**Background**

A maker of recirculating chillers for semiconductor tools needs an operator panel board. It sits behind the chiller's front panel, under a flexible overlay printed to suit it. The operator reads temperatures, flow and alarms, and enters settings. The chiller's main controller does all the processing. The board is also sold as a spare and is exchanged whole.

**Goals**

- Show four lines of 16 characters, two red and two green lamps; sound a buzzer; read seven keys.
- Each key clicks at 1 to 2.5 N, measured without the overlay.
- Key tips stand 17 mm in front of the board's front face, within 0.5 mm. Lamps and display glass end no more than 2 mm behind them, so that the overlay lies flat.
- A 10 N press on any key moves the board less than 1.5 mm. A rare 50 N push does no damage.
- The display contrast can be set with the board in place, where only its top edge is within reach.
- Power draw stays under 2 W.

**Constraints**

- Four M3 screws on 139 x 84 mm are the only fixings. The room is 175 x 110 mm, centred on them, with 13 mm free behind the board's rear face, mating plugs excepted.
- All signals arrive on a 40-way ribbon plug to IEC 60603-13, pushed in from behind with up to 60 N. Power arrives on a two-pole plug of the 4.2 mm pitch family, pushed in from the side with up to 30 N.
- The only supply is 20 to 28 V DC. The 5 V logic must be electrically isolated from it.
- The air is dry, at 0 to 50 °C.
- Volume is 2,000 a year. It is a middle-priced product: cost matters, but less than a dependable spare.
- The maker assembles electronic boards. It has no metalworking of its own, and the tooling money covers one small, simple mould.

---

**What the brief decides**

Three demands shape the board. Everything the operator sees or touches must end near one plane, 17 mm in front. The logic needs an isolated 5 V made from 20 to 28 V. The board hangs on four screws 139 mm apart while fingers and plugs push on it.

The 5 V load is small. The display takes 0.4 W, the buzzer 5 V x 30 mA = 0.15 W, and four lamps at 20 mA each 0.4 W. That is 0.95 W, or 0.19 A.

**One board, with the tall parts in front**

A single FR4 board of 149 x 99 x 1.6 mm carries everything. It leaves 5 mm outside the screw centres at the left, right and top. The bottom margin is 10 mm, because the lowest keys sit 4 mm below the lower screws.

Short switches would need either a second board nearer the overlay or seven moulded plungers, and the tooling money doesn't stretch to plungers. I use bought tactile switches 17 mm tall instead. They click at 1.6 N and travel 0.25 mm.

The lamps are standard 5 mm types, 8 mm tall. Each stands on a cut nylon tube of 8.5 mm, so its tip ends at 16.5 mm.

**Lifting the display to the keys**

The bought 16 x 4 character module has a 1.6 mm board and a 9.2 mm bezel. Laid directly on the panel board it would end at 10.8 mm, far too deep. Four posts lift it by 5.5 mm, which brings the bezel to 16.3 mm and the glass to 15.8 mm. A fully pressed key still stands at 16.75 mm, in front of the bezel.

The same gap gives room behind the module. Its bezel tabs reach 2.5 mm back and the solder on the panel board rises 1.15 mm, so 1.85 mm would remain even if they faced each other.

Screwed spacers would allow the module to be removed, but the board is exchanged whole, so that has no use here. The posts are therefore soldered at both ends. They are turned from phosphor bronze and tinned, with 2.3 mm spigots in 2.5 mm holes. Two 16-way pin strips join the boards as well. The lower strip carries no signals and only helps to hold the module.

**Making 5 V without sharing copper**

A linear regulator would pass the same 0.19 A from the input. At 28 V that is 5.3 W, well over the limit, and it doesn't isolate. A step-down switcher would save the power but still share a ground. A flyback converter does both jobs. Its ER11 transformer has 20 primary, 7 secondary and 9 auxiliary turns. The converter is sized for 0.6 A, about three times the load.

The converter could be laid out on the panel board itself. I give it its own FR4 board, 45 x 38 x 1.2 mm, so that it can be run under load before it is fitted. That matters because the display later covers its joints. A faulty converter then costs one small unit. The price is four pins and an insulating tray.

It can't go under the display: the transformer alone stands 6 mm high, and the gap is 5.5 mm. It goes on the rear, between the display's two pin rows, which are 55 mm apart. The tray is 38.6 mm wide there. Input and output pins stand 40 mm apart.

**A tray held without fasteners**

The converter has parts on its underside, above the panel board's copper. A tray of white flame-retardant PBT separates them and sets the 3.5 mm spacing. Collars on the pins hold it from below and the converter board lies on its rim, so it needs no screws or glue. This is the one moulded piece. Its hollow opens upwards and its pin seats open downwards, so a plain two-plate mould makes it.

The pins are cold headed from brass wire and tinned over nickel. The collar is upset from the wire, so little metal is wasted on 8,000 pins a year.

**Plugs, contrast and supply**

The ribbon header stands upright at the top of the rear. The angled power header reaches 7.4 mm over the right edge, seen from behind, where its plug comes from the side. Its housing has ears for screws, but I leave them empty, so two soldered tails take the plug's push. With the push 5 mm above the board and the tails 5.5 mm apart, each tail sees about 30 x 5 / 5.5 = 27 N along its length, besides its share of the push itself.

The contrast trimmer is a side-adjust type, with its slot facing the top edge. Friction holds the setting. A fuse in the supply track has two holes 24 mm apart at the right edge; the fuse itself isn't in the model yet.

A spot of neutral-cure silicone covers four display pins below the ribbon header, the logic supply pins among them. 

**Order of assembly**

1. Reflow the converter board. Stand the pins in a drilled plate, lay tray and board over them, solder from above, and run the converter under load.
2. Fit switches, lamps on their spacers, buzzer, trimmer and small parts from the front, and solder them on the rear.
3. Fit the stiffener, both headers and then the converter from the rear, and solder them on the front.
4. Set posts and pin strips loosely in the panel board and lay the display on the posts. Solder the display side first, so that it lines them up, then the panel side. The display's pin rows lie 7.5 mm outside its bezel, within reach of an iron.
5. Dispense the silicone, then test every key, lamp and character.

**How far the board bends**

As a beam between the screws, with all 99 mm of width sharing the load and a modulus of 20 GPa, 10 N on the middle key gives 10 x 139³ / (48 x 20,000 x 33.8) = 0.8 mm. That key is near the lower edge, so less width helps. If only half does, the figure is 1.7 mm.

A 2.4 mm board would be 3.4 times as stiff. The 2.6 mm switch legs would then stand out by only 0.2 mm, too little for a sound joint. I keep 1.6 mm. Instead, a tinned steel stiffener stands on edge across the rear, between the lower screws. It is 128 mm long, 10 mm high and 1 mm thick, and six tabs through the board are soldered on the front. It runs right behind the middle key, 0.7 mm clear of the solder on that switch's legs. Tracks cross it on the board's front face.

Taken alone over the full span, the steel gives 10 x 139³ / (48 x 200,000 x 83.3) = 0.03 mm on the middle key. At 50 N that is 0.17 mm, with about 104 MPa in the steel. The strip stops 5.5 mm short of the screws' centres, and the bending of the bare board there comes on top. The other keys lie 6.5 mm to either side of it, where the board's own bending adds a little. The stiffener must be proved with 10 N and 50 N on each of the seven keys before release, as the middle one is now the best backed.

**Check against the brief**

- Display, lamps, buzzer and seven keys: met.
- Key force: met, 1.6 N in a range of 1 to 2.5 N.
- Front plane: met. Tips stand at 17.0 mm; lamps end 0.5 mm and glass 1.2 mm behind them, where 2 mm is allowed.
- Movement under 1.5 mm at 10 N: to be tested. With the stiffener the estimate is 0.03 mm on the middle key; without it the estimate spans the limit.
- 50 N push: to be tested. Without the stiffener the laminate would see about 40 MPa over the full width, or 80 MPa over half, which it survives. But the board would bend 4 mm or more, and that strains the display's soldered posts. With the stiffener the estimate is 0.17 mm. If the switch fails, one rated for 50 N must replace it; the flexible overlay won't stop the finger.
- Contrast from the top edge: met. The slot faces that edge from 2.2 mm inside it, with nothing between.
- Power under 2 W: to be tested. At 73 % efficiency, 0.95 W of load draws about 1.3 W.
- Screws and room: met at rest. The whole is 156.4 x 99 mm, fits the room about the screws, and reaches 11.4 mm behind the board at the power header's latch. The transformer's top is 10.7 mm behind the board, which leaves 2.3 mm. Under a 50 N push on the middle key it would move back by about 2.5 mm without the stiffener, by the full-width estimate. With the stiffener the key itself moves only about 0.2 mm; the clearance under that push is to be tested.
- Ribbon plug at 60 N: to be tested. The board bends about 3 mm by the full-width estimate, and the stiffener, near the other edge, helps little. So the fitter should back its top edge by hand. The brief doesn't promise that hand: the strain on the display's posts must be worked out without it, and a second stiffener added near the header if they can't bear it.
- Power plug at 30 N: to be tested over repeated plugging. The header should be held meanwhile and its cable tied close by. If the joints fail when it isn't held, its ears must be screwed down, which takes two more holes in the board.
- Isolation, 20 to 28 V input and 0 to 50 °C: to be tested.
- One simple mould, no metalworking in house: met; pins, posts and stiffener are bought in to order. Their makers must be asked about tool charges, which the tooling money doesn't cover.
- Middle price: not costed; parts and assembly must be priced at 2,000 a year before release.

design.py (build123d, millimetres) builds the pieces and their assembly, and ends with product, the parts list, where each made piece names the folder of its shop programs. Its other words: bodies: what moves as one, the first standing still; joins: how the copies of a body hold; joints: a tree, each at 0 in the pose drawn; holds_by: the pair that keeps a setting, or hand, or load; stops: copies that meet at the end of a range; order: each copy with the way it comes from, and how far; show: about six seconds of the product at work; stands: false if it is held, hung or bolted down; mounted: what a wall, door or bench holds; part_of: the larger machine; in_place: wound, tied or threaded where it sits; yearly: how many are made in a year; spec: the ratings, loads, sizes and flows of such a product.

FILE: design.py
"""Operator panel board of a thermo-chiller, lying face down: display, keys and lamps below, headers and converter on top."""
from build123d import *


PITCH, PIN = 2.54, 0.64  # square pins of the ribbon header and the pin strips
TAIL, WIRE_D, PIN_GRIP = 1.0, 0.6, 0.02  # leads stand TAIL out of a board; pins are PIN_GRIP tight in their strip

# Panel board, about its middle
PANEL_L, PANEL_W, PANEL_T = 149, 99, 1.6
MOUNT_D, MOUNT_AT, MOUNT_SPAN = 3.5, (0, 2.5), (139, 84)  # clearance for M3
LEAD_HOLE, STRIP_HOLE, HEADER_HOLE, POWER_HOLE = 1.0, 1.1, 1.2, 1.8
LAND, KEY_LAND, POWER_LAND, POST_LAND = 1.8, 2.1, 2.8, 3.5
LEAD, SOLDER_H = PANEL_T + TAIL, TAIL + 0.15

# Keys: tactile switches 6 x 6 x 17
KEY_SIDE, KEY_BASE_H, KEY_COVER_T, KEY_H, KEY_TRAVEL = 6, 3.3, 0.3, 17, 0.25
KEY_LEGS, STEM_D, STEM_TIP_D, STEM_FOOT = (6.5, 4.5), 3.5, 3.0, 2.0
KEY_Y, KEY_ROWS = -37, 13
KEY_COLUMNS = {-53.6: (1, -1), -1: (0,), 23: (1, -1), 55.8: (1, -1)}
KEY_LEG, PEG_D, PEG_H, PEG_SPAN = (0.5, 0.7), 1.0, 0.8, 4.2
PLAY = 0.05  # radial, at stems and rotor

# Lamps, buzzer, trimmer, backlight resistor and fuse
LAMP_X, LAMP_YS = -53.8, {23.6: "red", 9.7: "green", -1.8: "green", -13.3: "red"}
LAMP_D, LAMP_TIP_D, LAMP_H, LAMP_FLANGE, LAMP_LEAD = 5, 4, 8, (5.5, 1), 0.5
SPACER_D, SPACER_WALL, SPACER_H = 5, 0.8, 8.5
BUZZER_AT, BUZZER_D, BUZZER_H, BUZZER_SPAN, SOUND_HOLE = (-39.3, 41.2), 12, 7.5, 7.6, 2.2
TRIMMER_AT, TRIMMER = (-21.4, 44.9), (7.6, 4.8, 8.3)
TRIMMER_LEGS = [(-PITCH, PITCH / 2), (0, -PITCH / 2), (PITCH, PITCH / 2)]
ROTOR_D, ROTOR_L, ROTOR_Z, ROTOR_SWING = 3.4, 2, 4.7, 130
TICKS, TICK_ARC, TICK_R, TICK, ROTOR_SLOT = 11, 220, 2.4, (0.8, 0.3), (2.6, 0.5)
RESISTOR_AT, RESISTOR_SPAN = (-9, 42.6), 4 * PITCH
FUSE_AT, FUSE_SPAN = (68.2, -2.5), 24

# Character display, 16 x 4
DISPLAY_AT, DISPLAY, POST_SPAN = (18.4, 5.3), (87, 60, 1.6), (82, 55)
STRIP_WAYS, STRIP_OFFSET = 16, 14.5
POST_D, POST_H, POST_CHAMFER = 3, 5.5, 0.3
POST_HOLE, SOLDER_PLAY = 2.5, 0.2  # holes and spigots
SPIGOT = POST_HOLE - SOLDER_PLAY
BEZEL, BEZEL_T, WINDOW = (77.5, 40, 9.2), 0.5, (62, 25.5)
WALL_L, LIP_W, LIP_H, NOTCH_SPAN, BEAD_SPAN = 73.5, 35, 2.7, 49, 32
TWISTED_TABS, FLAT_TABS, TAB_H, TAB_TWIST = (-31.5, -8, 8, 31.5), (-18.5, 18.5), 2.5, 35
CELL_L, CELL_W, CELL_T, LEDGE_T = 75, 34, 3.2, 1.1
CONTACT_T, CONTACT_SPAN, TONGUE, RIM_NOTCH = 1.4, 37.4, (7, 22, 0.6), (2, 1, 0.8)

# Ribbon header: IEC 60603-13, 40 ways
HEADER_AT, HEADER, HEADER_COLUMNS = (35.8, 44), (58.4, 8.9, 8.9), 20
HEADER_WALL, HEADER_FLOOR, HEADER_SLOT, HEADER_PIN_H, CODING_SPAN = 1.2, 2.3, 4.5, 8.2, 43

# Power header: 4.2 mm Mini-Fit pattern, two poles, angled; about pin 1
POWER_AT, POWER, POWER_BACK = (68, 20.2), (12.8, 5.4, 10), 1.1
POWER_PIN, POWER_PITCH, POWER_TAILS, POWER_CAVITY = 1.14, 4.2, 5.5, 3.8
EARS, EAR_HOLE, EAR_SPAN = (6.2, 15.4, 5.6), 1.8, 9  # the ears lie on the board; their holes stay empty

# Converter, about its middle
CONVERTER_AT, CONVERTER, CONVERTER_R, CONVERTER_CORNER = (33.2, 3), (45, 38, 1.2), 1.5, 2.8
BASE_RIM, BASE_H, BASE_WALL, HOLLOW_R, DRAFT = 0.3, 3.5, 1, 3, 1
PINS_AT, PINS_SPAN, PIN_D = (0, -5), (40, 20), 1.2
PIN_POINT, COLLAR_D, COLLAR_H, COLLAR_R, SEAT_D, BOSS_HOLE = 0.3, 2.4, 0.6, 0.25, 2.8, 1.6
PIN_HOLE, PIN_H = PIN_D + SOLDER_PLAY, BASE_H + CONVERTER[2] + TAIL
TRANSFORMER_AT, CORE, CORE_Z, CORE_WEB, CORE_LEG_D = (7.7, -10.9), (6, 11, 5), 0.8, 1, 4.2  # ER11 core
COIL_D, FORMER_T, TAPE_T = 8.6, 0.3, 0.2
TERMINALS, TERMINAL_PITCH, TERMINAL_SPAN, WRAP_SPAN = 5, 2, 12.4, 10.4
TERMINAL_BAR, BAR_SPAN = (1.8, 10.6, 2.1), 8

# Stiffener: a steel strip on edge behind the middle key, with tabs through the panel board
STIFFENER_AT, STIFFENER = (0, KEY_Y), (128, 1, 10)
STIFFENER_TABS, STIFFENER_PITCH, STIFFENER_TAB = 6, 25, (1.2, 1)

# Sealant: its outline on the panel board, about its crown
SEALANT_AT, SEALANT_H = (48.5, 31), 2.6
SEALANT = [(-6.3, 1.5), (-5, 3.6), (-1, 4.6), (4, 3.6), (5.8, 0.5), (4.8, -3.3), (3, -6.2), (0, -7), (-2.6, -5.8), (-4.2, -2.4)]

FRONT_Z = KEY_H
REAR_Z = FRONT_Z + PANEL_T
BACKLIGHT_H = BEZEL[2] - BEZEL_T - CELL_T
POWER_AXES = [(POWER[2] + side * POWER_PITCH) / 2 for side in (-1, 1)]
COIL_MIDDLE, COIL_ROOM = (0, 0, CORE_Z + CORE[2] / 2), CORE[2] - 2 * CORE_WEB
DIAL = Plane((0, TRIMMER[1] / 2, ROTOR_Z), x_dir=(0, 0, 1), z_dir=(0, 1, 0))
ON = (Align.CENTER, Align.CENTER, Align.MIN)
UNDER = (Align.CENTER, Align.CENTER, Align.MAX)
DIAGONAL = Axis((0, 0, 0), (1, 1, 0))


def grid(at, dx, dy, nx=2, ny=2):
    """Points about a middle, column by column from -x, -y; a negative pitch starts at the other end."""
    return [(at[0] + dx * (i - (nx - 1) / 2), at[1] + dy * (j - (ny - 1) / 2)) for i in range(nx) for j in range(ny)]


def rear(at, lift=0):
    return Location((*at, REAR_Z + lift))


def front(at, lift=0):
    return Location((*at, FRONT_Z - lift), (0, 180, 0))


def on_display(at):
    return front(at, POST_H + DISPLAY[2])


def on_converter(at):
    return rear(at, BASE_H + CONVERTER[2])


MOUNTS = grid(MOUNT_AT, *MOUNT_SPAN)
KEYS = [(x, KEY_Y + row * KEY_ROWS / 2) for x, rows in KEY_COLUMNS.items() for row in rows]
LAMPS = {(LAMP_X, y): colour for y, colour in LAMP_YS.items()}
POSTS = grid(DISPLAY_AT, *POST_SPAN)
STRIPS = grid((DISPLAY_AT[0] + STRIP_OFFSET, DISPLAY_AT[1]), 0, POST_SPAN[1], nx=1)
CONVERTER_PINS = grid(PINS_AT, *PINS_SPAN)

# Holes of the panel board, in the order of each part's pins
KEY_PADS = [grid(at, *KEY_LEGS) for at in KEYS]
LAMP_PADS = [grid(at, -PITCH, 0, ny=1) for at in LAMPS]
STRIP_PADS = [grid(at, -PITCH, 0, STRIP_WAYS, 1) for at in STRIPS]
HEADER_PADS = grid(HEADER_AT, PITCH, PITCH, HEADER_COLUMNS)
BUZZER_PADS = grid(BUZZER_AT, 0, -BUZZER_SPAN, nx=1)
TRIMMER_PADS = [(TRIMMER_AT[0] + x, TRIMMER_AT[1] + y) for x, y in TRIMMER_LEGS]
RESISTOR_PADS = grid(RESISTOR_AT, RESISTOR_SPAN, 0, ny=1)
FUSE_PADS = grid(FUSE_AT, 0, -FUSE_SPAN, nx=1)
POWER_PADS = [POWER_AT, (POWER_AT[0] - POWER_TAILS, POWER_AT[1])]
CONVERTER_PADS = [(CONVERTER_AT[0] + x, CONVERTER_AT[1] + y) for x, y in CONVERTER_PINS]
STIFFENER_PADS = grid(STIFFENER_AT, STIFFENER_PITCH, 0, STIFFENER_TABS, 1)

# Solder fillets: the face that each lies on, and its place
FILLETS = {
    "Pin solder": [(rear, at) for at in sum(STRIP_PADS + LAMP_PADS, BUZZER_PADS + TRIMMER_PADS)]
    + [(front, at) for at in HEADER_PADS] + [(on_display, at) for at in sum(STRIP_PADS, [])],
    "Leg solder": [(rear, at) for at in sum(KEY_PADS, [])],
    "Post solder": [(face, at) for face in (rear, on_display) for at in POSTS],
    "Supply solder": [(front, at) for at in POWER_PADS + CONVERTER_PADS] + [(on_converter, at) for at in CONVERTER_PADS],
    "Tab solder": [(front, at) for at in STIFFENER_PADS],
}


def solder_cone(land):
    with BuildPart() as cone:
        Cone(land / 2, (land - SOLDER_H * 0.7) / 2, SOLDER_H, align=ON)
        fillet(cone.edges().sort_by(Axis.Z)[-1], SOLDER_H / 3)
    return cone.part


# Made pieces

def make_panel_board():
    leads = sum(KEY_PADS + LAMP_PADS, BUZZER_PADS + TRIMMER_PADS + RESISTOR_PADS + FUSE_PADS)
    holes = [(MOUNTS, MOUNT_D), (POSTS, POST_HOLE), (leads, LEAD_HOLE), (sum(STRIP_PADS, []), STRIP_HOLE),
             (HEADER_PADS, HEADER_HOLE), (POWER_PADS + STIFFENER_PADS, POWER_HOLE), (CONVERTER_PADS, PIN_HOLE)]
    with BuildPart() as board:
        with BuildSketch():
            Rectangle(PANEL_L, PANEL_W)
        extrude(amount=PANEL_T)
        for points, d in holes:
            with Locations(*points):
                Hole(d / 2)
    return board.part


def make_converter_board():
    with BuildPart() as board:
        with BuildSketch() as outline:
            Rectangle(*CONVERTER[:2])
            chamfer(outline.vertices().sort_by(DIAGONAL)[0], CONVERTER_CORNER)
            fillet(outline.vertices().sort_by(DIAGONAL)[2:], CONVERTER_R)
        extrude(amount=CONVERTER[2])
        with Locations(*CONVERTER_PINS):
            Hole(PIN_HOLE / 2)
    return board.part


def make_converter_base():
    """An insulating tray, shut in between the pins' collars and the converter board. Only its rim touches that board."""
    length, width = CONVERTER[0] + 2 * BASE_RIM, CONVERTER[1] + 2 * BASE_RIM
    with BuildPart() as base:
        with BuildSketch(Plane.XY.offset(BASE_H)):
            RectangleRounded(length, width, CONVERTER_R + BASE_RIM)
        extrude(amount=-BASE_H, taper=DRAFT)
        with BuildSketch(Plane.XY.offset(BASE_H)):  # hollow, bosses and seats
            RectangleRounded(length - 2 * BASE_WALL, width - 2 * BASE_WALL, HOLLOW_R)
        extrude(amount=BASE_WALL - BASE_H, taper=DRAFT, mode=Mode.SUBTRACT)
        fillet(base.faces().filter_by(Plane.XY).sort_by(Axis.Z)[1].edges(), BASE_WALL / 2)
        with Locations((0, 0, BASE_WALL)), Locations(*CONVERTER_PINS):  # low bosses, clear of solder that runs through the board
            Cone(SEAT_D / 2 + BASE_WALL, SEAT_D / 2 + BASE_WALL / 2, COLLAR_H, align=ON)
        fillet(base.edges(Select.NEW), BASE_WALL / 4)
        with Locations(*CONVERTER_PINS):
            Cylinder(SEAT_D / 2, COLLAR_H, align=ON, mode=Mode.SUBTRACT)
        fillet(base.faces().filter_by(Plane.XY).group_by(Axis.Z)[1].edges(), COLLAR_R)
        with Locations(*CONVERTER_PINS):
            Hole(BOSS_HOLE / 2)
    return base.part


def make_converter_pin():
    """Its collar stands on the panel board; both ends are pointed."""
    with BuildPart() as pin:
        Cylinder(COLLAR_D / 2, COLLAR_H, align=ON)
        fillet(pin.edges().filter_by(GeomType.CIRCLE), COLLAR_R)
        with Locations((0, 0, -LEAD)):
            Cylinder(PIN_D / 2, LEAD + PIN_H, align=ON)
        rims = pin.edges().filter_by(GeomType.CIRCLE).sort_by(Axis.Z)
        chamfer([rims[0], rims[-1]], PIN_POINT)
    return pin.part


def make_display_post():
    with BuildPart() as post:
        Cylinder(POST_D / 2, POST_H, align=ON)
        Cylinder(SPIGOT / 2, LEAD, align=UNDER)
        Cylinder(SPIGOT / 2, POST_H + LEAD, align=ON)
        rims = post.edges().filter_by(GeomType.CIRCLE).sort_by(Axis.Z)
        chamfer([rims[0], rims[-1]], POST_CHAMFER)
    return post.part


def make_stiffener():
    with BuildPart() as stiffener:
        Box(*STIFFENER, align=ON)
        with GridLocations(STIFFENER_PITCH, 0, STIFFENER_TABS, 1):
            Box(*STIFFENER_TAB, LEAD, align=UNDER)
    return stiffener.part


def make_lamp_spacer():
    with BuildPart() as spacer:
        Cylinder(SPACER_D / 2, SPACER_H, align=ON)
        Hole(SPACER_D / 2 - SPACER_WALL)
    return spacer.part


def make_sealant():
    with BuildPart() as blob:
        for rise, size in ((0, 1), (0.45, 0.94), (0.85, 0.72), (1, 0.4)):
            with BuildSketch(Plane.XY.offset(rise * SEALANT_H)):
                with BuildLine():
                    Spline([(size * x, size * y) for x, y in SEALANT], periodic=True)
                make_face()
        loft()
        with Locations([(x - SEALANT_AT[0], y - SEALANT_AT[1]) for x, y in STRIP_PADS[1]]):
            add(solder_cone(LAND), mode=Mode.SUBTRACT)
    return blob.part


# Bought units, each standing on its board at z = 0
# A key's four legs, the transformer's ten terminals, its two core halves and the two contact strips are one piece each
# The leads of lamps, buzzer and trimmer are tinned metal, but one piece with their case

def make_key_base():
    with BuildPart() as base:
        Box(KEY_SIDE, KEY_SIDE, KEY_BASE_H, align=ON)
        with Locations((0, 0, KEY_BASE_H)), GridLocations(PEG_SPAN, PEG_SPAN, 2, 2):
            Cylinder(PEG_D / 2, PEG_H, align=ON)
        with Locations((0, 0, STEM_FOOT - KEY_TRAVEL)):  # the floor stops the stem
            Cylinder(STEM_D / 2 + PLAY, KEY_BASE_H, align=ON, mode=Mode.SUBTRACT)
    return base.part


def make_key_cover():
    with BuildPart() as cover:
        with Locations((0, 0, KEY_BASE_H)):
            Box(KEY_SIDE, KEY_SIDE, KEY_COVER_T, align=ON)
        Hole(STEM_D / 2 + PLAY)
        with GridLocations(PEG_SPAN, PEG_SPAN, 2, 2):
            Hole(PEG_D / 2)
    return cover.part


def make_key_legs():
    with BuildPart() as legs:
        with Locations((0, 0, -LEAD)), GridLocations(*KEY_LEGS, 2, 2):
            Box(*KEY_LEG, LEAD + KEY_BASE_H / 2, align=ON)  # without the kink that holds them for soldering
    return legs.part


def make_key_stem():
    with BuildPart() as stem:
        with Locations((0, 0, STEM_FOOT)):
            Cone(STEM_D / 2, STEM_TIP_D / 2, KEY_H - STEM_FOOT, align=ON)
        fillet(stem.edges().sort_by(Axis.Z)[-1], 0.2)
    return stem.part


def make_lamp():
    with BuildPart() as lamp:  # T-1 3/4 with a tapered lens
        Cone(LAMP_D / 2, LAMP_TIP_D / 2, LAMP_H, align=ON)
        fillet(lamp.edges().sort_by(Axis.Z)[-1], LAMP_TIP_D / 2)
        Cylinder(LAMP_FLANGE[0] / 2, LAMP_FLANGE[1], align=ON)
        with GridLocations(PITCH, 0, 2, 1):
            Box(LAMP_LEAD, LAMP_LEAD, SPACER_H + LEAD, align=UNDER)
    return lamp.part


def make_buzzer():
    with BuildPart() as buzzer:
        Cylinder(BUZZER_D / 2, BUZZER_H, align=ON)
        fillet(buzzer.edges().sort_by(Axis.Z)[-1], 0.5)
        with Locations((0, 0, BUZZER_H)):
            Hole(SOUND_HOLE / 2, 2)
        with GridLocations(0, BUZZER_SPAN, 1, 2):
            Cylinder(WIRE_D / 2, LEAD, align=UNDER)
    return buzzer.part


def make_trimmer_case():
    with BuildPart() as case:
        Box(*TRIMMER, align=ON)
        fillet(case.edges().filter_by(Axis.Y), 0.6)
        with Locations(DIAL):
            Hole(ROTOR_D / 2 + PLAY, ROTOR_L)
        with BuildSketch(DIAL), PolarLocations(TICK_R, TICKS, -TICK_ARC / 2, TICK_ARC, endpoint=True):
            Rectangle(*TICK)
        extrude(amount=-0.15, mode=Mode.SUBTRACT)
        with Locations(*TRIMMER_LEGS):
            Cylinder(WIRE_D / 2, LEAD, align=UNDER)
    return case.part


def make_trimmer_rotor():
    with BuildPart() as rotor:
        with BuildSketch(DIAL):
            Circle(ROTOR_D / 2)
        extrude(amount=-ROTOR_L)
        with BuildSketch(DIAL):
            Rectangle(*ROTOR_SLOT, rotation=45)
            Rectangle(*ROTOR_SLOT, rotation=-45)
        extrude(amount=-1, mode=Mode.SUBTRACT)
    return rotor.part


def make_ribbon_header():
    length, width, height = HEADER
    with BuildPart() as shroud:
        Box(*HEADER, align=ON)
        with BuildSketch(Plane.XY.offset(HEADER_FLOOR)):
            Rectangle(length - 2 * HEADER_WALL, width - 2 * HEADER_WALL)
            with Locations((0, -width / 2)):
                Rectangle(HEADER_SLOT, width)
        extrude(amount=height, mode=Mode.SUBTRACT)
        with BuildSketch():
            with GridLocations(PITCH, PITCH, HEADER_COLUMNS, 2):
                Rectangle(PIN, PIN)
            with Locations((0, -width / 2)), GridLocations(CODING_SPAN, 0, 2, 1):  # seats for coding keys
                Rectangle(4, 1)
        extrude(amount=height, mode=Mode.SUBTRACT)
    return shroud.part


def make_square_pin(height):
    with BuildPart() as pin:
        with Locations((0, 0, -LEAD)):
            Box(PIN, PIN, LEAD + height, align=ON)
        chamfer(pin.edges().group_by(Axis.Z)[-1], PIN / 4)
    return pin.part


def make_pin_strip():
    with BuildPart() as strip:
        with BuildSketch():
            Rectangle(STRIP_WAYS * PITCH, PITCH)
            with GridLocations(PITCH, PITCH, STRIP_WAYS + 1, 2):  # break-off notches
                Rectangle(0.6, 0.6, rotation=45, mode=Mode.SUBTRACT)
            with GridLocations(PITCH, 0, STRIP_WAYS, 1):
                Rectangle(PIN - PIN_GRIP, PIN - PIN_GRIP, mode=Mode.SUBTRACT)
        extrude(amount=PITCH)
    return strip.part


def make_power_pin(row):
    x, z = -row * POWER_TAILS, POWER_AXES[row]
    with BuildPart() as pin:
        with BuildLine(Plane.XZ):
            FilletPolyline((x, -LEAD), (x, z), (POWER[0] - 1, z), radius=1)
        with BuildSketch(Plane((x, 0, -LEAD))):
            Rectangle(POWER_PIN, POWER_PIN)
        sweep()
    return pin.part


def make_power_header():
    length, width, height = POWER
    mouth = Plane.YZ.offset(POWER_BACK + length)
    with BuildPart() as housing:
        with Locations((POWER_BACK + EARS[0] / 2, 0)):
            Box(*EARS, align=ON)
            with GridLocations(0, EAR_SPAN, 1, 2):
                Hole(EAR_HOLE / 2)
        with Locations((POWER_BACK + EARS[0], 0)):
            Box(1, EARS[1] - 3.5, EARS[2], align=ON, mode=Mode.SUBTRACT)
        with Locations((POWER_BACK + length / 2, 0)):
            Box(*POWER, align=ON)
        with BuildSketch(Plane.XZ), Locations((mouth.origin.X, height)):  # ramp for the plug's latch
            Polygon((-1, 0), (-3.6, 1.4), (-4.4, 1.4), (-4.4, 0), align=None)
        extrude(amount=1.7, both=True)
        with BuildSketch(mouth) as cavities:  # keyed cavities
            with Locations([(0, z) for z in POWER_AXES]):
                Rectangle(POWER_CAVITY, POWER_CAVITY)
            chamfer(cavities.vertices().group_by(Axis.Y)[2], 0.9)
        extrude(amount=-10, mode=Mode.SUBTRACT)
        add([make_power_pin(0), make_power_pin(1)], mode=Mode.SUBTRACT)
    return housing.part


def make_display_bezel():
    """Like the cell, backlight and contact strips, it stands on the display board's face."""
    length, width, height = BEZEL
    with BuildPart() as bezel:
        Box(WALL_L, width, height, align=ON)
        with Locations((0, 0, height)):
            Box(length, LIP_W, LIP_H, align=UNDER)
        fillet([e for e in bezel.edges().group_by(Axis.Z)[-1] if e.length > LIP_W - 1], 0.8)
        with BuildSketch():
            Rectangle(length - 2 * BEZEL_T, width - 2 * BEZEL_T)
        extrude(amount=height - BEZEL_T, mode=Mode.SUBTRACT)
        with BuildSketch(Plane.XY.offset(height)):
            RectangleRounded(*WINDOW, 1)
            with GridLocations(NOTCH_SPAN, width, 2, 2):  # notches in the folds
                Rectangle(2, 2)
        extrude(amount=-1.4, mode=Mode.SUBTRACT)
        with BuildSketch(Plane.XY.offset(height)), GridLocations(0, BEAD_SPAN, 1, 2):  # stiffening beads
            SlotOverall(WINDOW[0], 1.6)
        extrude(amount=-0.25, mode=Mode.SUBTRACT)
        with GridLocations(0, width - BEZEL_T, 1, 2):
            with Locations([(x, 0) for x in FLAT_TABS]):
                Box(4, BEZEL_T, DISPLAY[2] + TAB_H, align=UNDER)
            with Locations([(x, 0, -DISPLAY[2]) for x in TWISTED_TABS]):
                Box(1.2, BEZEL_T, DISPLAY[2], align=ON)
                Box(3, BEZEL_T, TAB_H, rotation=(0, 0, TAB_TWIST), align=UNDER)
    return bezel.part


def make_display_board():
    with BuildPart() as board:
        Box(*DISPLAY, align=UNDER)
        with GridLocations(*POST_SPAN, 2, 2):
            Hole(POST_HOLE / 2)
        with Locations((-STRIP_OFFSET, 0)), GridLocations(PITCH, POST_SPAN[1], STRIP_WAYS, 2):
            Hole(LEAD_HOLE / 2)
        add(make_display_bezel(), mode=Mode.SUBTRACT)
    return board.part


def make_display_glass():
    with BuildPart() as cell:
        with Locations((0, 0, BACKLIGHT_H + CELL_T)):
            Box(CELL_L, CELL_W, CELL_T, align=UNDER)
            Box(WALL_L, BEZEL[1] - 2 * BEZEL_T, LEDGE_T, align=UNDER)
    return cell.part


def make_display_backlight():
    with BuildPart() as light:
        Box(CELL_L, CELL_W, BACKLIGHT_H, align=ON)
        with Locations((CELL_L / 2, 0)):  # solder tongue
            Box(*TONGUE, align=ON)
        with Locations((CELL_L / 2, 0, BACKLIGHT_H)):  # notch in the rim
            Box(*RIM_NOTCH, align=UNDER, mode=Mode.SUBTRACT)
    return light.part


def make_contact_strips():
    with BuildPart() as strips:
        with GridLocations(0, CONTACT_SPAN, 1, 2):
            Box(WALL_L, CONTACT_T, BACKLIGHT_H + CELL_T - LEDGE_T, align=ON)
    return strips.part


def make_transformer_core():
    with BuildPart() as core, Locations(COIL_MIDDLE):
        Box(*CORE)
        Cylinder(COIL_D / 2 + 0.2, COIL_ROOM, mode=Mode.SUBTRACT)
        Cylinder(CORE_LEG_D / 2, COIL_ROOM)
    return core.part


def make_transformer_coil():
    with BuildPart() as coil, Locations(COIL_MIDDLE):
        Cylinder(COIL_D / 2, COIL_ROOM - 2 * FORMER_T)
        Hole(CORE_LEG_D / 2 + FORMER_T)
    return coil.part


def make_transformer_terminals():
    with BuildPart() as terminals:
        with GridLocations(TERMINAL_SPAN, TERMINAL_PITCH, 2, TERMINALS):
            Box(2, 0.7, 0.3, align=ON)
        with GridLocations(WRAP_SPAN, TERMINAL_PITCH, 2, TERMINALS):  # wrapped wire ends
            Box(1.6, 0.9, TERMINAL_BAR[2], align=ON)
    return terminals.part


def make_transformer_bobbin():
    with BuildPart() as bobbin:
        with GridLocations(BAR_SPAN, 0, 2, 1):
            Box(*TERMINAL_BAR, align=ON)
        with Locations(COIL_MIDDLE):
            Cylinder(COIL_D / 2 - FORMER_T, COIL_ROOM)
        Hole(CORE_LEG_D / 2)
        add([make_transformer_coil(), make_transformer_terminals()], mode=Mode.SUBTRACT)
    return bobbin.part


def make_transformer_tape():
    with BuildPart() as tape, Locations(COIL_MIDDLE):
        Box(CORE[0], CORE[1] + 2 * TAPE_T, CORE[2] + 2 * TAPE_T)
        Box(*CORE, mode=Mode.SUBTRACT)
    return tape.part


def make_solder(land, lead):
    """The fillet on a land, round the end of a lead of this section."""
    with BuildPart() as joint:
        add(solder_cone(land))
        extrude(lead, TAIL, mode=Mode.SUBTRACT)
    return joint.part


if __name__ == "__main__":
    transformer = on_converter(CONVERTER_AT) * Location(TRANSFORMER_AT)
    display = on_display(DISPLAY_AT)
    pin_solder, leg_solder = make_solder(LAND, Rectangle(PIN, PIN)), make_solder(KEY_LAND, Rectangle(*KEY_LEG))
    post_solder, supply_solder = make_solder(POST_LAND, Circle(SPIGOT / 2)), make_solder(POWER_LAND, Rectangle(PIN_D, PIN_D))
    tab_solder = make_solder(POWER_LAND, Rectangle(*STIFFENER_TAB))
    assembly = Compound(children=[
        Location((0, 0, FRONT_Z)) * make_panel_board(),  # Panel board-1
        rear(CONVERTER_AT) * make_converter_base(),  # Converter base-1
        rear(CONVERTER_AT, BASE_H) * make_converter_board(),  # Converter board-1
        *[rear(at) * make_converter_pin() for at in CONVERTER_PADS],  # Converter pin
        transformer * make_transformer_bobbin(),  # Transformer bobbin-1
        transformer * make_transformer_terminals(),  # Transformer terminals-1
        transformer * make_transformer_coil(),  # Transformer coil-1
        transformer * make_transformer_core(),  # Transformer core-1
        transformer * make_transformer_tape(),  # Transformer tape-1
        rear(HEADER_AT) * make_ribbon_header(),  # Ribbon header-1
        *[rear(at) * make_square_pin(HEADER_PIN_H) for at in HEADER_PADS],  # Ribbon pin
        rear(POWER_AT) * make_power_header(),  # Power header-1
        rear(POWER_AT) * make_power_pin(0),  # Plus pin-1
        rear(POWER_AT) * make_power_pin(1),  # Minus pin-1
        rear(SEALANT_AT) * make_sealant(),  # Sealant-1
        rear(STIFFENER_AT) * make_stiffener(),  # Stiffener-1
        *[front(at) * make_key_base() for at in KEYS],  # Key switch
        *[front(at) * make_key_cover() for at in KEYS],  # Key cover
        *[front(at) * make_key_legs() for at in KEYS],  # Key legs
        *[front(at) * make_key_stem() for at in KEYS],  # Key stem
        *[front(at) * make_lamp_spacer() for at in LAMPS],  # Lamp spacer
        *[front(at, SPACER_H) * make_lamp() for at in LAMPS if LAMPS[at] == "red"],  # Red LED
        *[front(at, SPACER_H) * make_lamp() for at in LAMPS if LAMPS[at] == "green"],  # Green LED
        front(BUZZER_AT) * make_buzzer(),  # Buzzer-1
        front(TRIMMER_AT) * make_trimmer_case(),  # Trimmer-1
        front(TRIMMER_AT) * make_trimmer_rotor(),  # Trimmer rotor-1
        *[front(at) * make_display_post() for at in POSTS],  # Display post
        *[front(at) * make_pin_strip() for at in STRIPS],  # Pin strip
        *[front(at) * make_square_pin(POST_H + LEAD) for at in sum(STRIP_PADS, [])],  # Strip pin
        display * make_display_board(),  # Display board-1
        display * make_display_backlight(),  # Display backlight-1
        display * make_contact_strips(),  # Contact strips-1
        display * make_display_glass(),  # Display glass-1
        display * make_display_bezel(),  # Display bezel-1
        *[face(at) * pin_solder for face, at in FILLETS["Pin solder"]],  # Pin solder
        *[face(at) * leg_solder for face, at in FILLETS["Leg solder"]],  # Leg solder
        *[face(at) * post_solder for face, at in FILLETS["Post solder"]],  # Post solder
        *[face(at) * supply_solder for face, at in FILLETS["Supply solder"]],  # Supply solder
        *[face(at) * tab_solder for face, at in FILLETS["Tab solder"]],  # Tab solder
    ])


def copies(name, count):
    return [f"{name}-{n + 1}" for n in range(count)]


def unit(parts, n=1):
    return [f"{name}-{n}" for name in parts]


def solder_on(side):
    """The fillets on a face, each with its place."""
    return {f"{name}-{n}": at for name, places in FILLETS.items() for n, (face, at) in enumerate(places, 1) if face is side}


# The parts of each bought unit: material and finish
KEY = {"Key switch": ("PA6", "black plastic"), "Key cover": ("steel DC01", "nickel"),
       "Key legs": ("brass C260", "tin"), "Key stem": ("PA6", "black plastic")}
LCD = {"Display board": ("FR4", "#2f9a4a plastic"), "Display backlight": ("acrylic", "white plastic"), "Contact strips": ("silicone", "light grey rubber"),
       "Display glass": ("glass", "#39424f plastic"), "Display bezel": ("stainless steel 430", "chrome")}
FLYBACK = {"Transformer bobbin": ("bakelite", "black plastic"), "Transformer terminals": ("phosphor bronze", "tin"),
           "Transformer coil": ("copper winding", "#d9b62c plastic"), "Transformer core": ("ceramic ferrite MnZn", "dark grey plastic"),
           "Transformer tape": ("polyester film", "white plastic")}
RIBBON = {"Ribbon header": ("PBT-GF30 V0", "black plastic"), "Ribbon pin": ("brass C260", "gold")}
INLET = {"Power header": ("PA6 V0", "#f6f1e0 plastic"), "Plus pin": ("brass C260", "tin"), "Minus pin": ("brass C260", "tin")}
STRIP = {"Pin strip": ("PBT-GF30 V0", "black plastic"), "Strip pin": ("phosphor bronze", "gold")}
CONTRAST = {"Trimmer": ("PBT-GF30 V0", "#1238b0 plastic"), "Trimmer rotor": ("PA6", "#f0c828 plastic")}
BOUGHT = {
    "tactile switch 6 x 6 x 17, 1.6 N, 12 V 50 mA": KEY,
    "character LCD display module 16 x 4 with backlight, 5 V 0.4 W": LCD,
    "flyback transformer ER11, 50 uH at 1.3 A, leakage 2 uH at most, turns 20:7:9": FLYBACK,
    "box header 40-way IEC 60603-13": RIBBON,
    "angled power header Mini-Fit 2-way with flanges": INLET,
    "pin header 16-way, pitch 2.54": STRIP,
    "cermet trimmer potentiometer 20k, side adjust": CONTRAST,
    "red LED 5 mm, 2 V 20 mA": {"Red LED": ("cast epoxy", "#f03810 plastic")},
    "green LED 5 mm, 2.1 V 20 mA": {"Green LED": ("cast epoxy", "#4fe070 plastic")},
    "active buzzer 12 mm, 5 V 30 mA": {"Buzzer": ("PBT-GF30", "black plastic")},
}
PANEL = "Panel board-1"
KEY_NUMBERS = range(1, len(KEYS) + 1)
LEDS, PINS, PILLARS = copies("Red LED", 2) + copies("Green LED", 2), copies("Converter pin", 4), copies("Display post", 4)
RIBBON_PINS, STRIP_PINS = copies("Ribbon pin", len(HEADER_PADS)), copies("Strip pin", 2 * STRIP_WAYS)
ROWS = [["Pin strip-1", *STRIP_PINS[:STRIP_WAYS]], ["Pin strip-2", *STRIP_PINS[STRIP_WAYS:]]]
# Posts and strips float in the panel board until the display has lined them up
LAST_SOLDER = [copy for copy, at in solder_on(rear).items() if at in sum(STRIP_PADS, POSTS)]
FIRST_SOLDER = [copy for copy in solder_on(rear) if copy not in LAST_SOLDER]
FRONT_SOLDER, DISPLAY_SOLDER, CONVERTER_SOLDER = (list(solder_on(side)) for side in (front, on_display, on_converter))
FROM_REAR, FROM_FRONT = {"from": [0, 0, 1], "travel": 20}, {"from": [0, 0, -1], "travel": 25}

product = {
    "name": "Thermo-chiller display panel board",
    "yearly": 2000,
    "part_of": "thermo-chiller",
    "stands": False,
    "mounted": [PANEL],  # held only at its four holes, by the chiller's M3 screws
    "pieces": {
        "Panel board": {"folder": "panel_board", "material": "FR4", "finish": "green"},
        "Converter board": {"folder": "converter_board", "material": "FR4", "finish": "green"},
        "Converter base": {"folder": "converter_base", "material": "PBT-GF30 V0", "finish": "white plastic"},
        "Converter pin": {"folder": "converter_pin", "material": "brass C260", "finish": "tin"},
        "Display post": {"folder": "display_post", "material": "phosphor bronze", "finish": "tin"},
        "Stiffener": {"folder": "stiffener", "material": "steel DC01", "finish": "tin"},
        "Lamp spacer": {"folder": "lamp_spacer", "material": "PA6", "finish": "black plastic"},
        "Sealant": {"folder": "sealant", "material": "silicone", "finish": "#85868c rubber"},
        **{name: {"bought": sold_as, "material": material, "finish": finish}
           for sold_as, parts in BOUGHT.items() for name, (material, finish) in parts.items()},
        **{name: {"bought": "solder SnAgCu", "material": "tin", "finish": "tin"} for name in FILLETS},
    },
    "bodies": {"panel": [PANEL], "rotor": ["Trimmer rotor-1"], **{f"stem {n}": [f"Key stem-{n}"] for n in KEY_NUMBERS}},
    "joins": [
        *[[copy, PANEL, "solder"] for copy in copies("Key legs", len(KEYS)) + LEDS + RIBBON_PINS + unit(["Buzzer", "Trimmer", "Plus pin", "Minus pin", "Stiffener"])],
        *[[copy, board, "solder"] for copy in PINS for board in (PANEL, "Converter board-1")],
        *[[copy, board, "solder"] for copy in PILLARS + STRIP_PINS for board in (PANEL, "Display board-1")],
        ["Transformer terminals-1", "Converter board-1", "solder"],  # reflowed joints have no fillets drawn
        *[[copy, "Converter board-1", "solder"] for copy in CONVERTER_SOLDER],
        *[[pin, strip, "press"] for strip, *pins in ROWS for pin in pins],  # as bought
        *[[copy, PANEL, "solder"] for copy in FIRST_SOLDER + FRONT_SOLDER + LAST_SOLDER],
        *[[copy, "Display board-1", "solder"] for copy in DISPLAY_SOLDER],
        ["Sealant-1", PANEL, "glue"],  # it is its own adhesive
    ],
    "joints": [
        *[{"name": f"key {n}", "type": "slide", "on": "panel", "moves": f"stem {n}", "at": [*at, 0], "axis": [0, 0, 1], "range": [0, KEY_TRAVEL]}
          for n, at in zip(KEY_NUMBERS, KEYS)],
        {"name": "contrast", "type": "hinge", "on": "panel", "moves": "rotor", "at": [*TRIMMER_AT, FRONT_Z - ROTOR_Z], "axis": [0, 1, 0],
         "range": [-ROTOR_SWING, ROTOR_SWING], "holds_by": unit(CONTRAST)},  # by the wiper's friction, between stops in the case
    ],
    "stops": [{"joint": f"key {n}", "at": KEY_TRAVEL, "between": [f"Key stem-{n}", f"Key switch-{n}"]} for n in KEY_NUMBERS],
    "order": [
        {"put": [PANEL]},
        *[{"put": unit(KEY, n), **FROM_FRONT} for n in KEY_NUMBERS],
        *[{"put": parts, **FROM_FRONT} for parts in (copies("Lamp spacer", 4), LEDS, ["Buzzer-1"], unit(CONTRAST))],
        *[{"put": parts, **FROM_REAR} for parts in (FIRST_SOLDER, ["Stiffener-1"], ["Ribbon header-1", *RIBBON_PINS], unit(INLET))],
        {"group": "converter", "steps": [  # the pins stand in a drilled plate while they are soldered from above
            {"put": ["Converter base-1"]}, {"put": PINS, **FROM_FRONT}, {"put": ["Converter board-1"], **FROM_REAR},
            {"put": unit(FLYBACK), **FROM_REAR},  # reflowed with the board's other parts
            {"put": CONVERTER_SOLDER, **FROM_REAR}]},
        {"put": ["@converter"], **FROM_REAR},  # once it has passed its run under load: the display will cover its joints
        *[{"put": parts, **FROM_FRONT} for parts in (FRONT_SOLDER, PILLARS, *ROWS, unit(LCD), DISPLAY_SOLDER)],
        {"put": LAST_SOLDER, **FROM_REAR},
        {"put": ["Sealant-1"], "in_place": "poured"},  # dispensed as a paste
    ],
    "show": [
        {"light": True, "seconds": 1},  # the chiller's controller switches each lamp
        *[{"move": {f"key {n}": to}, "seconds": 0.25} for n in KEY_NUMBERS for to in (KEY_TRAVEL, 0)],
        {"move": {"contrast": ROTOR_SWING}, "seconds": 0.8},
        {"move": {"contrast": 0}, "seconds": 0.8},
    ],
    "spec": {
        "volts": 24, "watts": 1.3, "range_c": [0, 50], "size": [156, PANEL_W, 30], "grams": 150,
        "loads": [{"on": "Key switch-3", "newtons": 50, "way": [0, 0, 1], "at": [*KEYS[2], FRONT_Z - KEY_BASE_H]},  # a finger's full force
                  {"on": "Ribbon header-1", "newtons": 60, "way": [0, 0, -1], "at": [*HEADER_AT, REAR_Z + HEADER_FLOOR]},  # plugging in
                  {"on": "Power header-1", "newtons": 30, "way": [-1, 0, 0], "at": [POWER_AT[0] + POWER_BACK + POWER[0], POWER_AT[1], REAR_Z + POWER[2] / 2]}],
        "mates": [[PANEL, f"holes {MOUNT_SPAN[0]} x {MOUNT_SPAN[1]}"], ["Ribbon header-1", "IDC 40"], ["Power header-1", "Mini-Fit 2"]],
    },
}
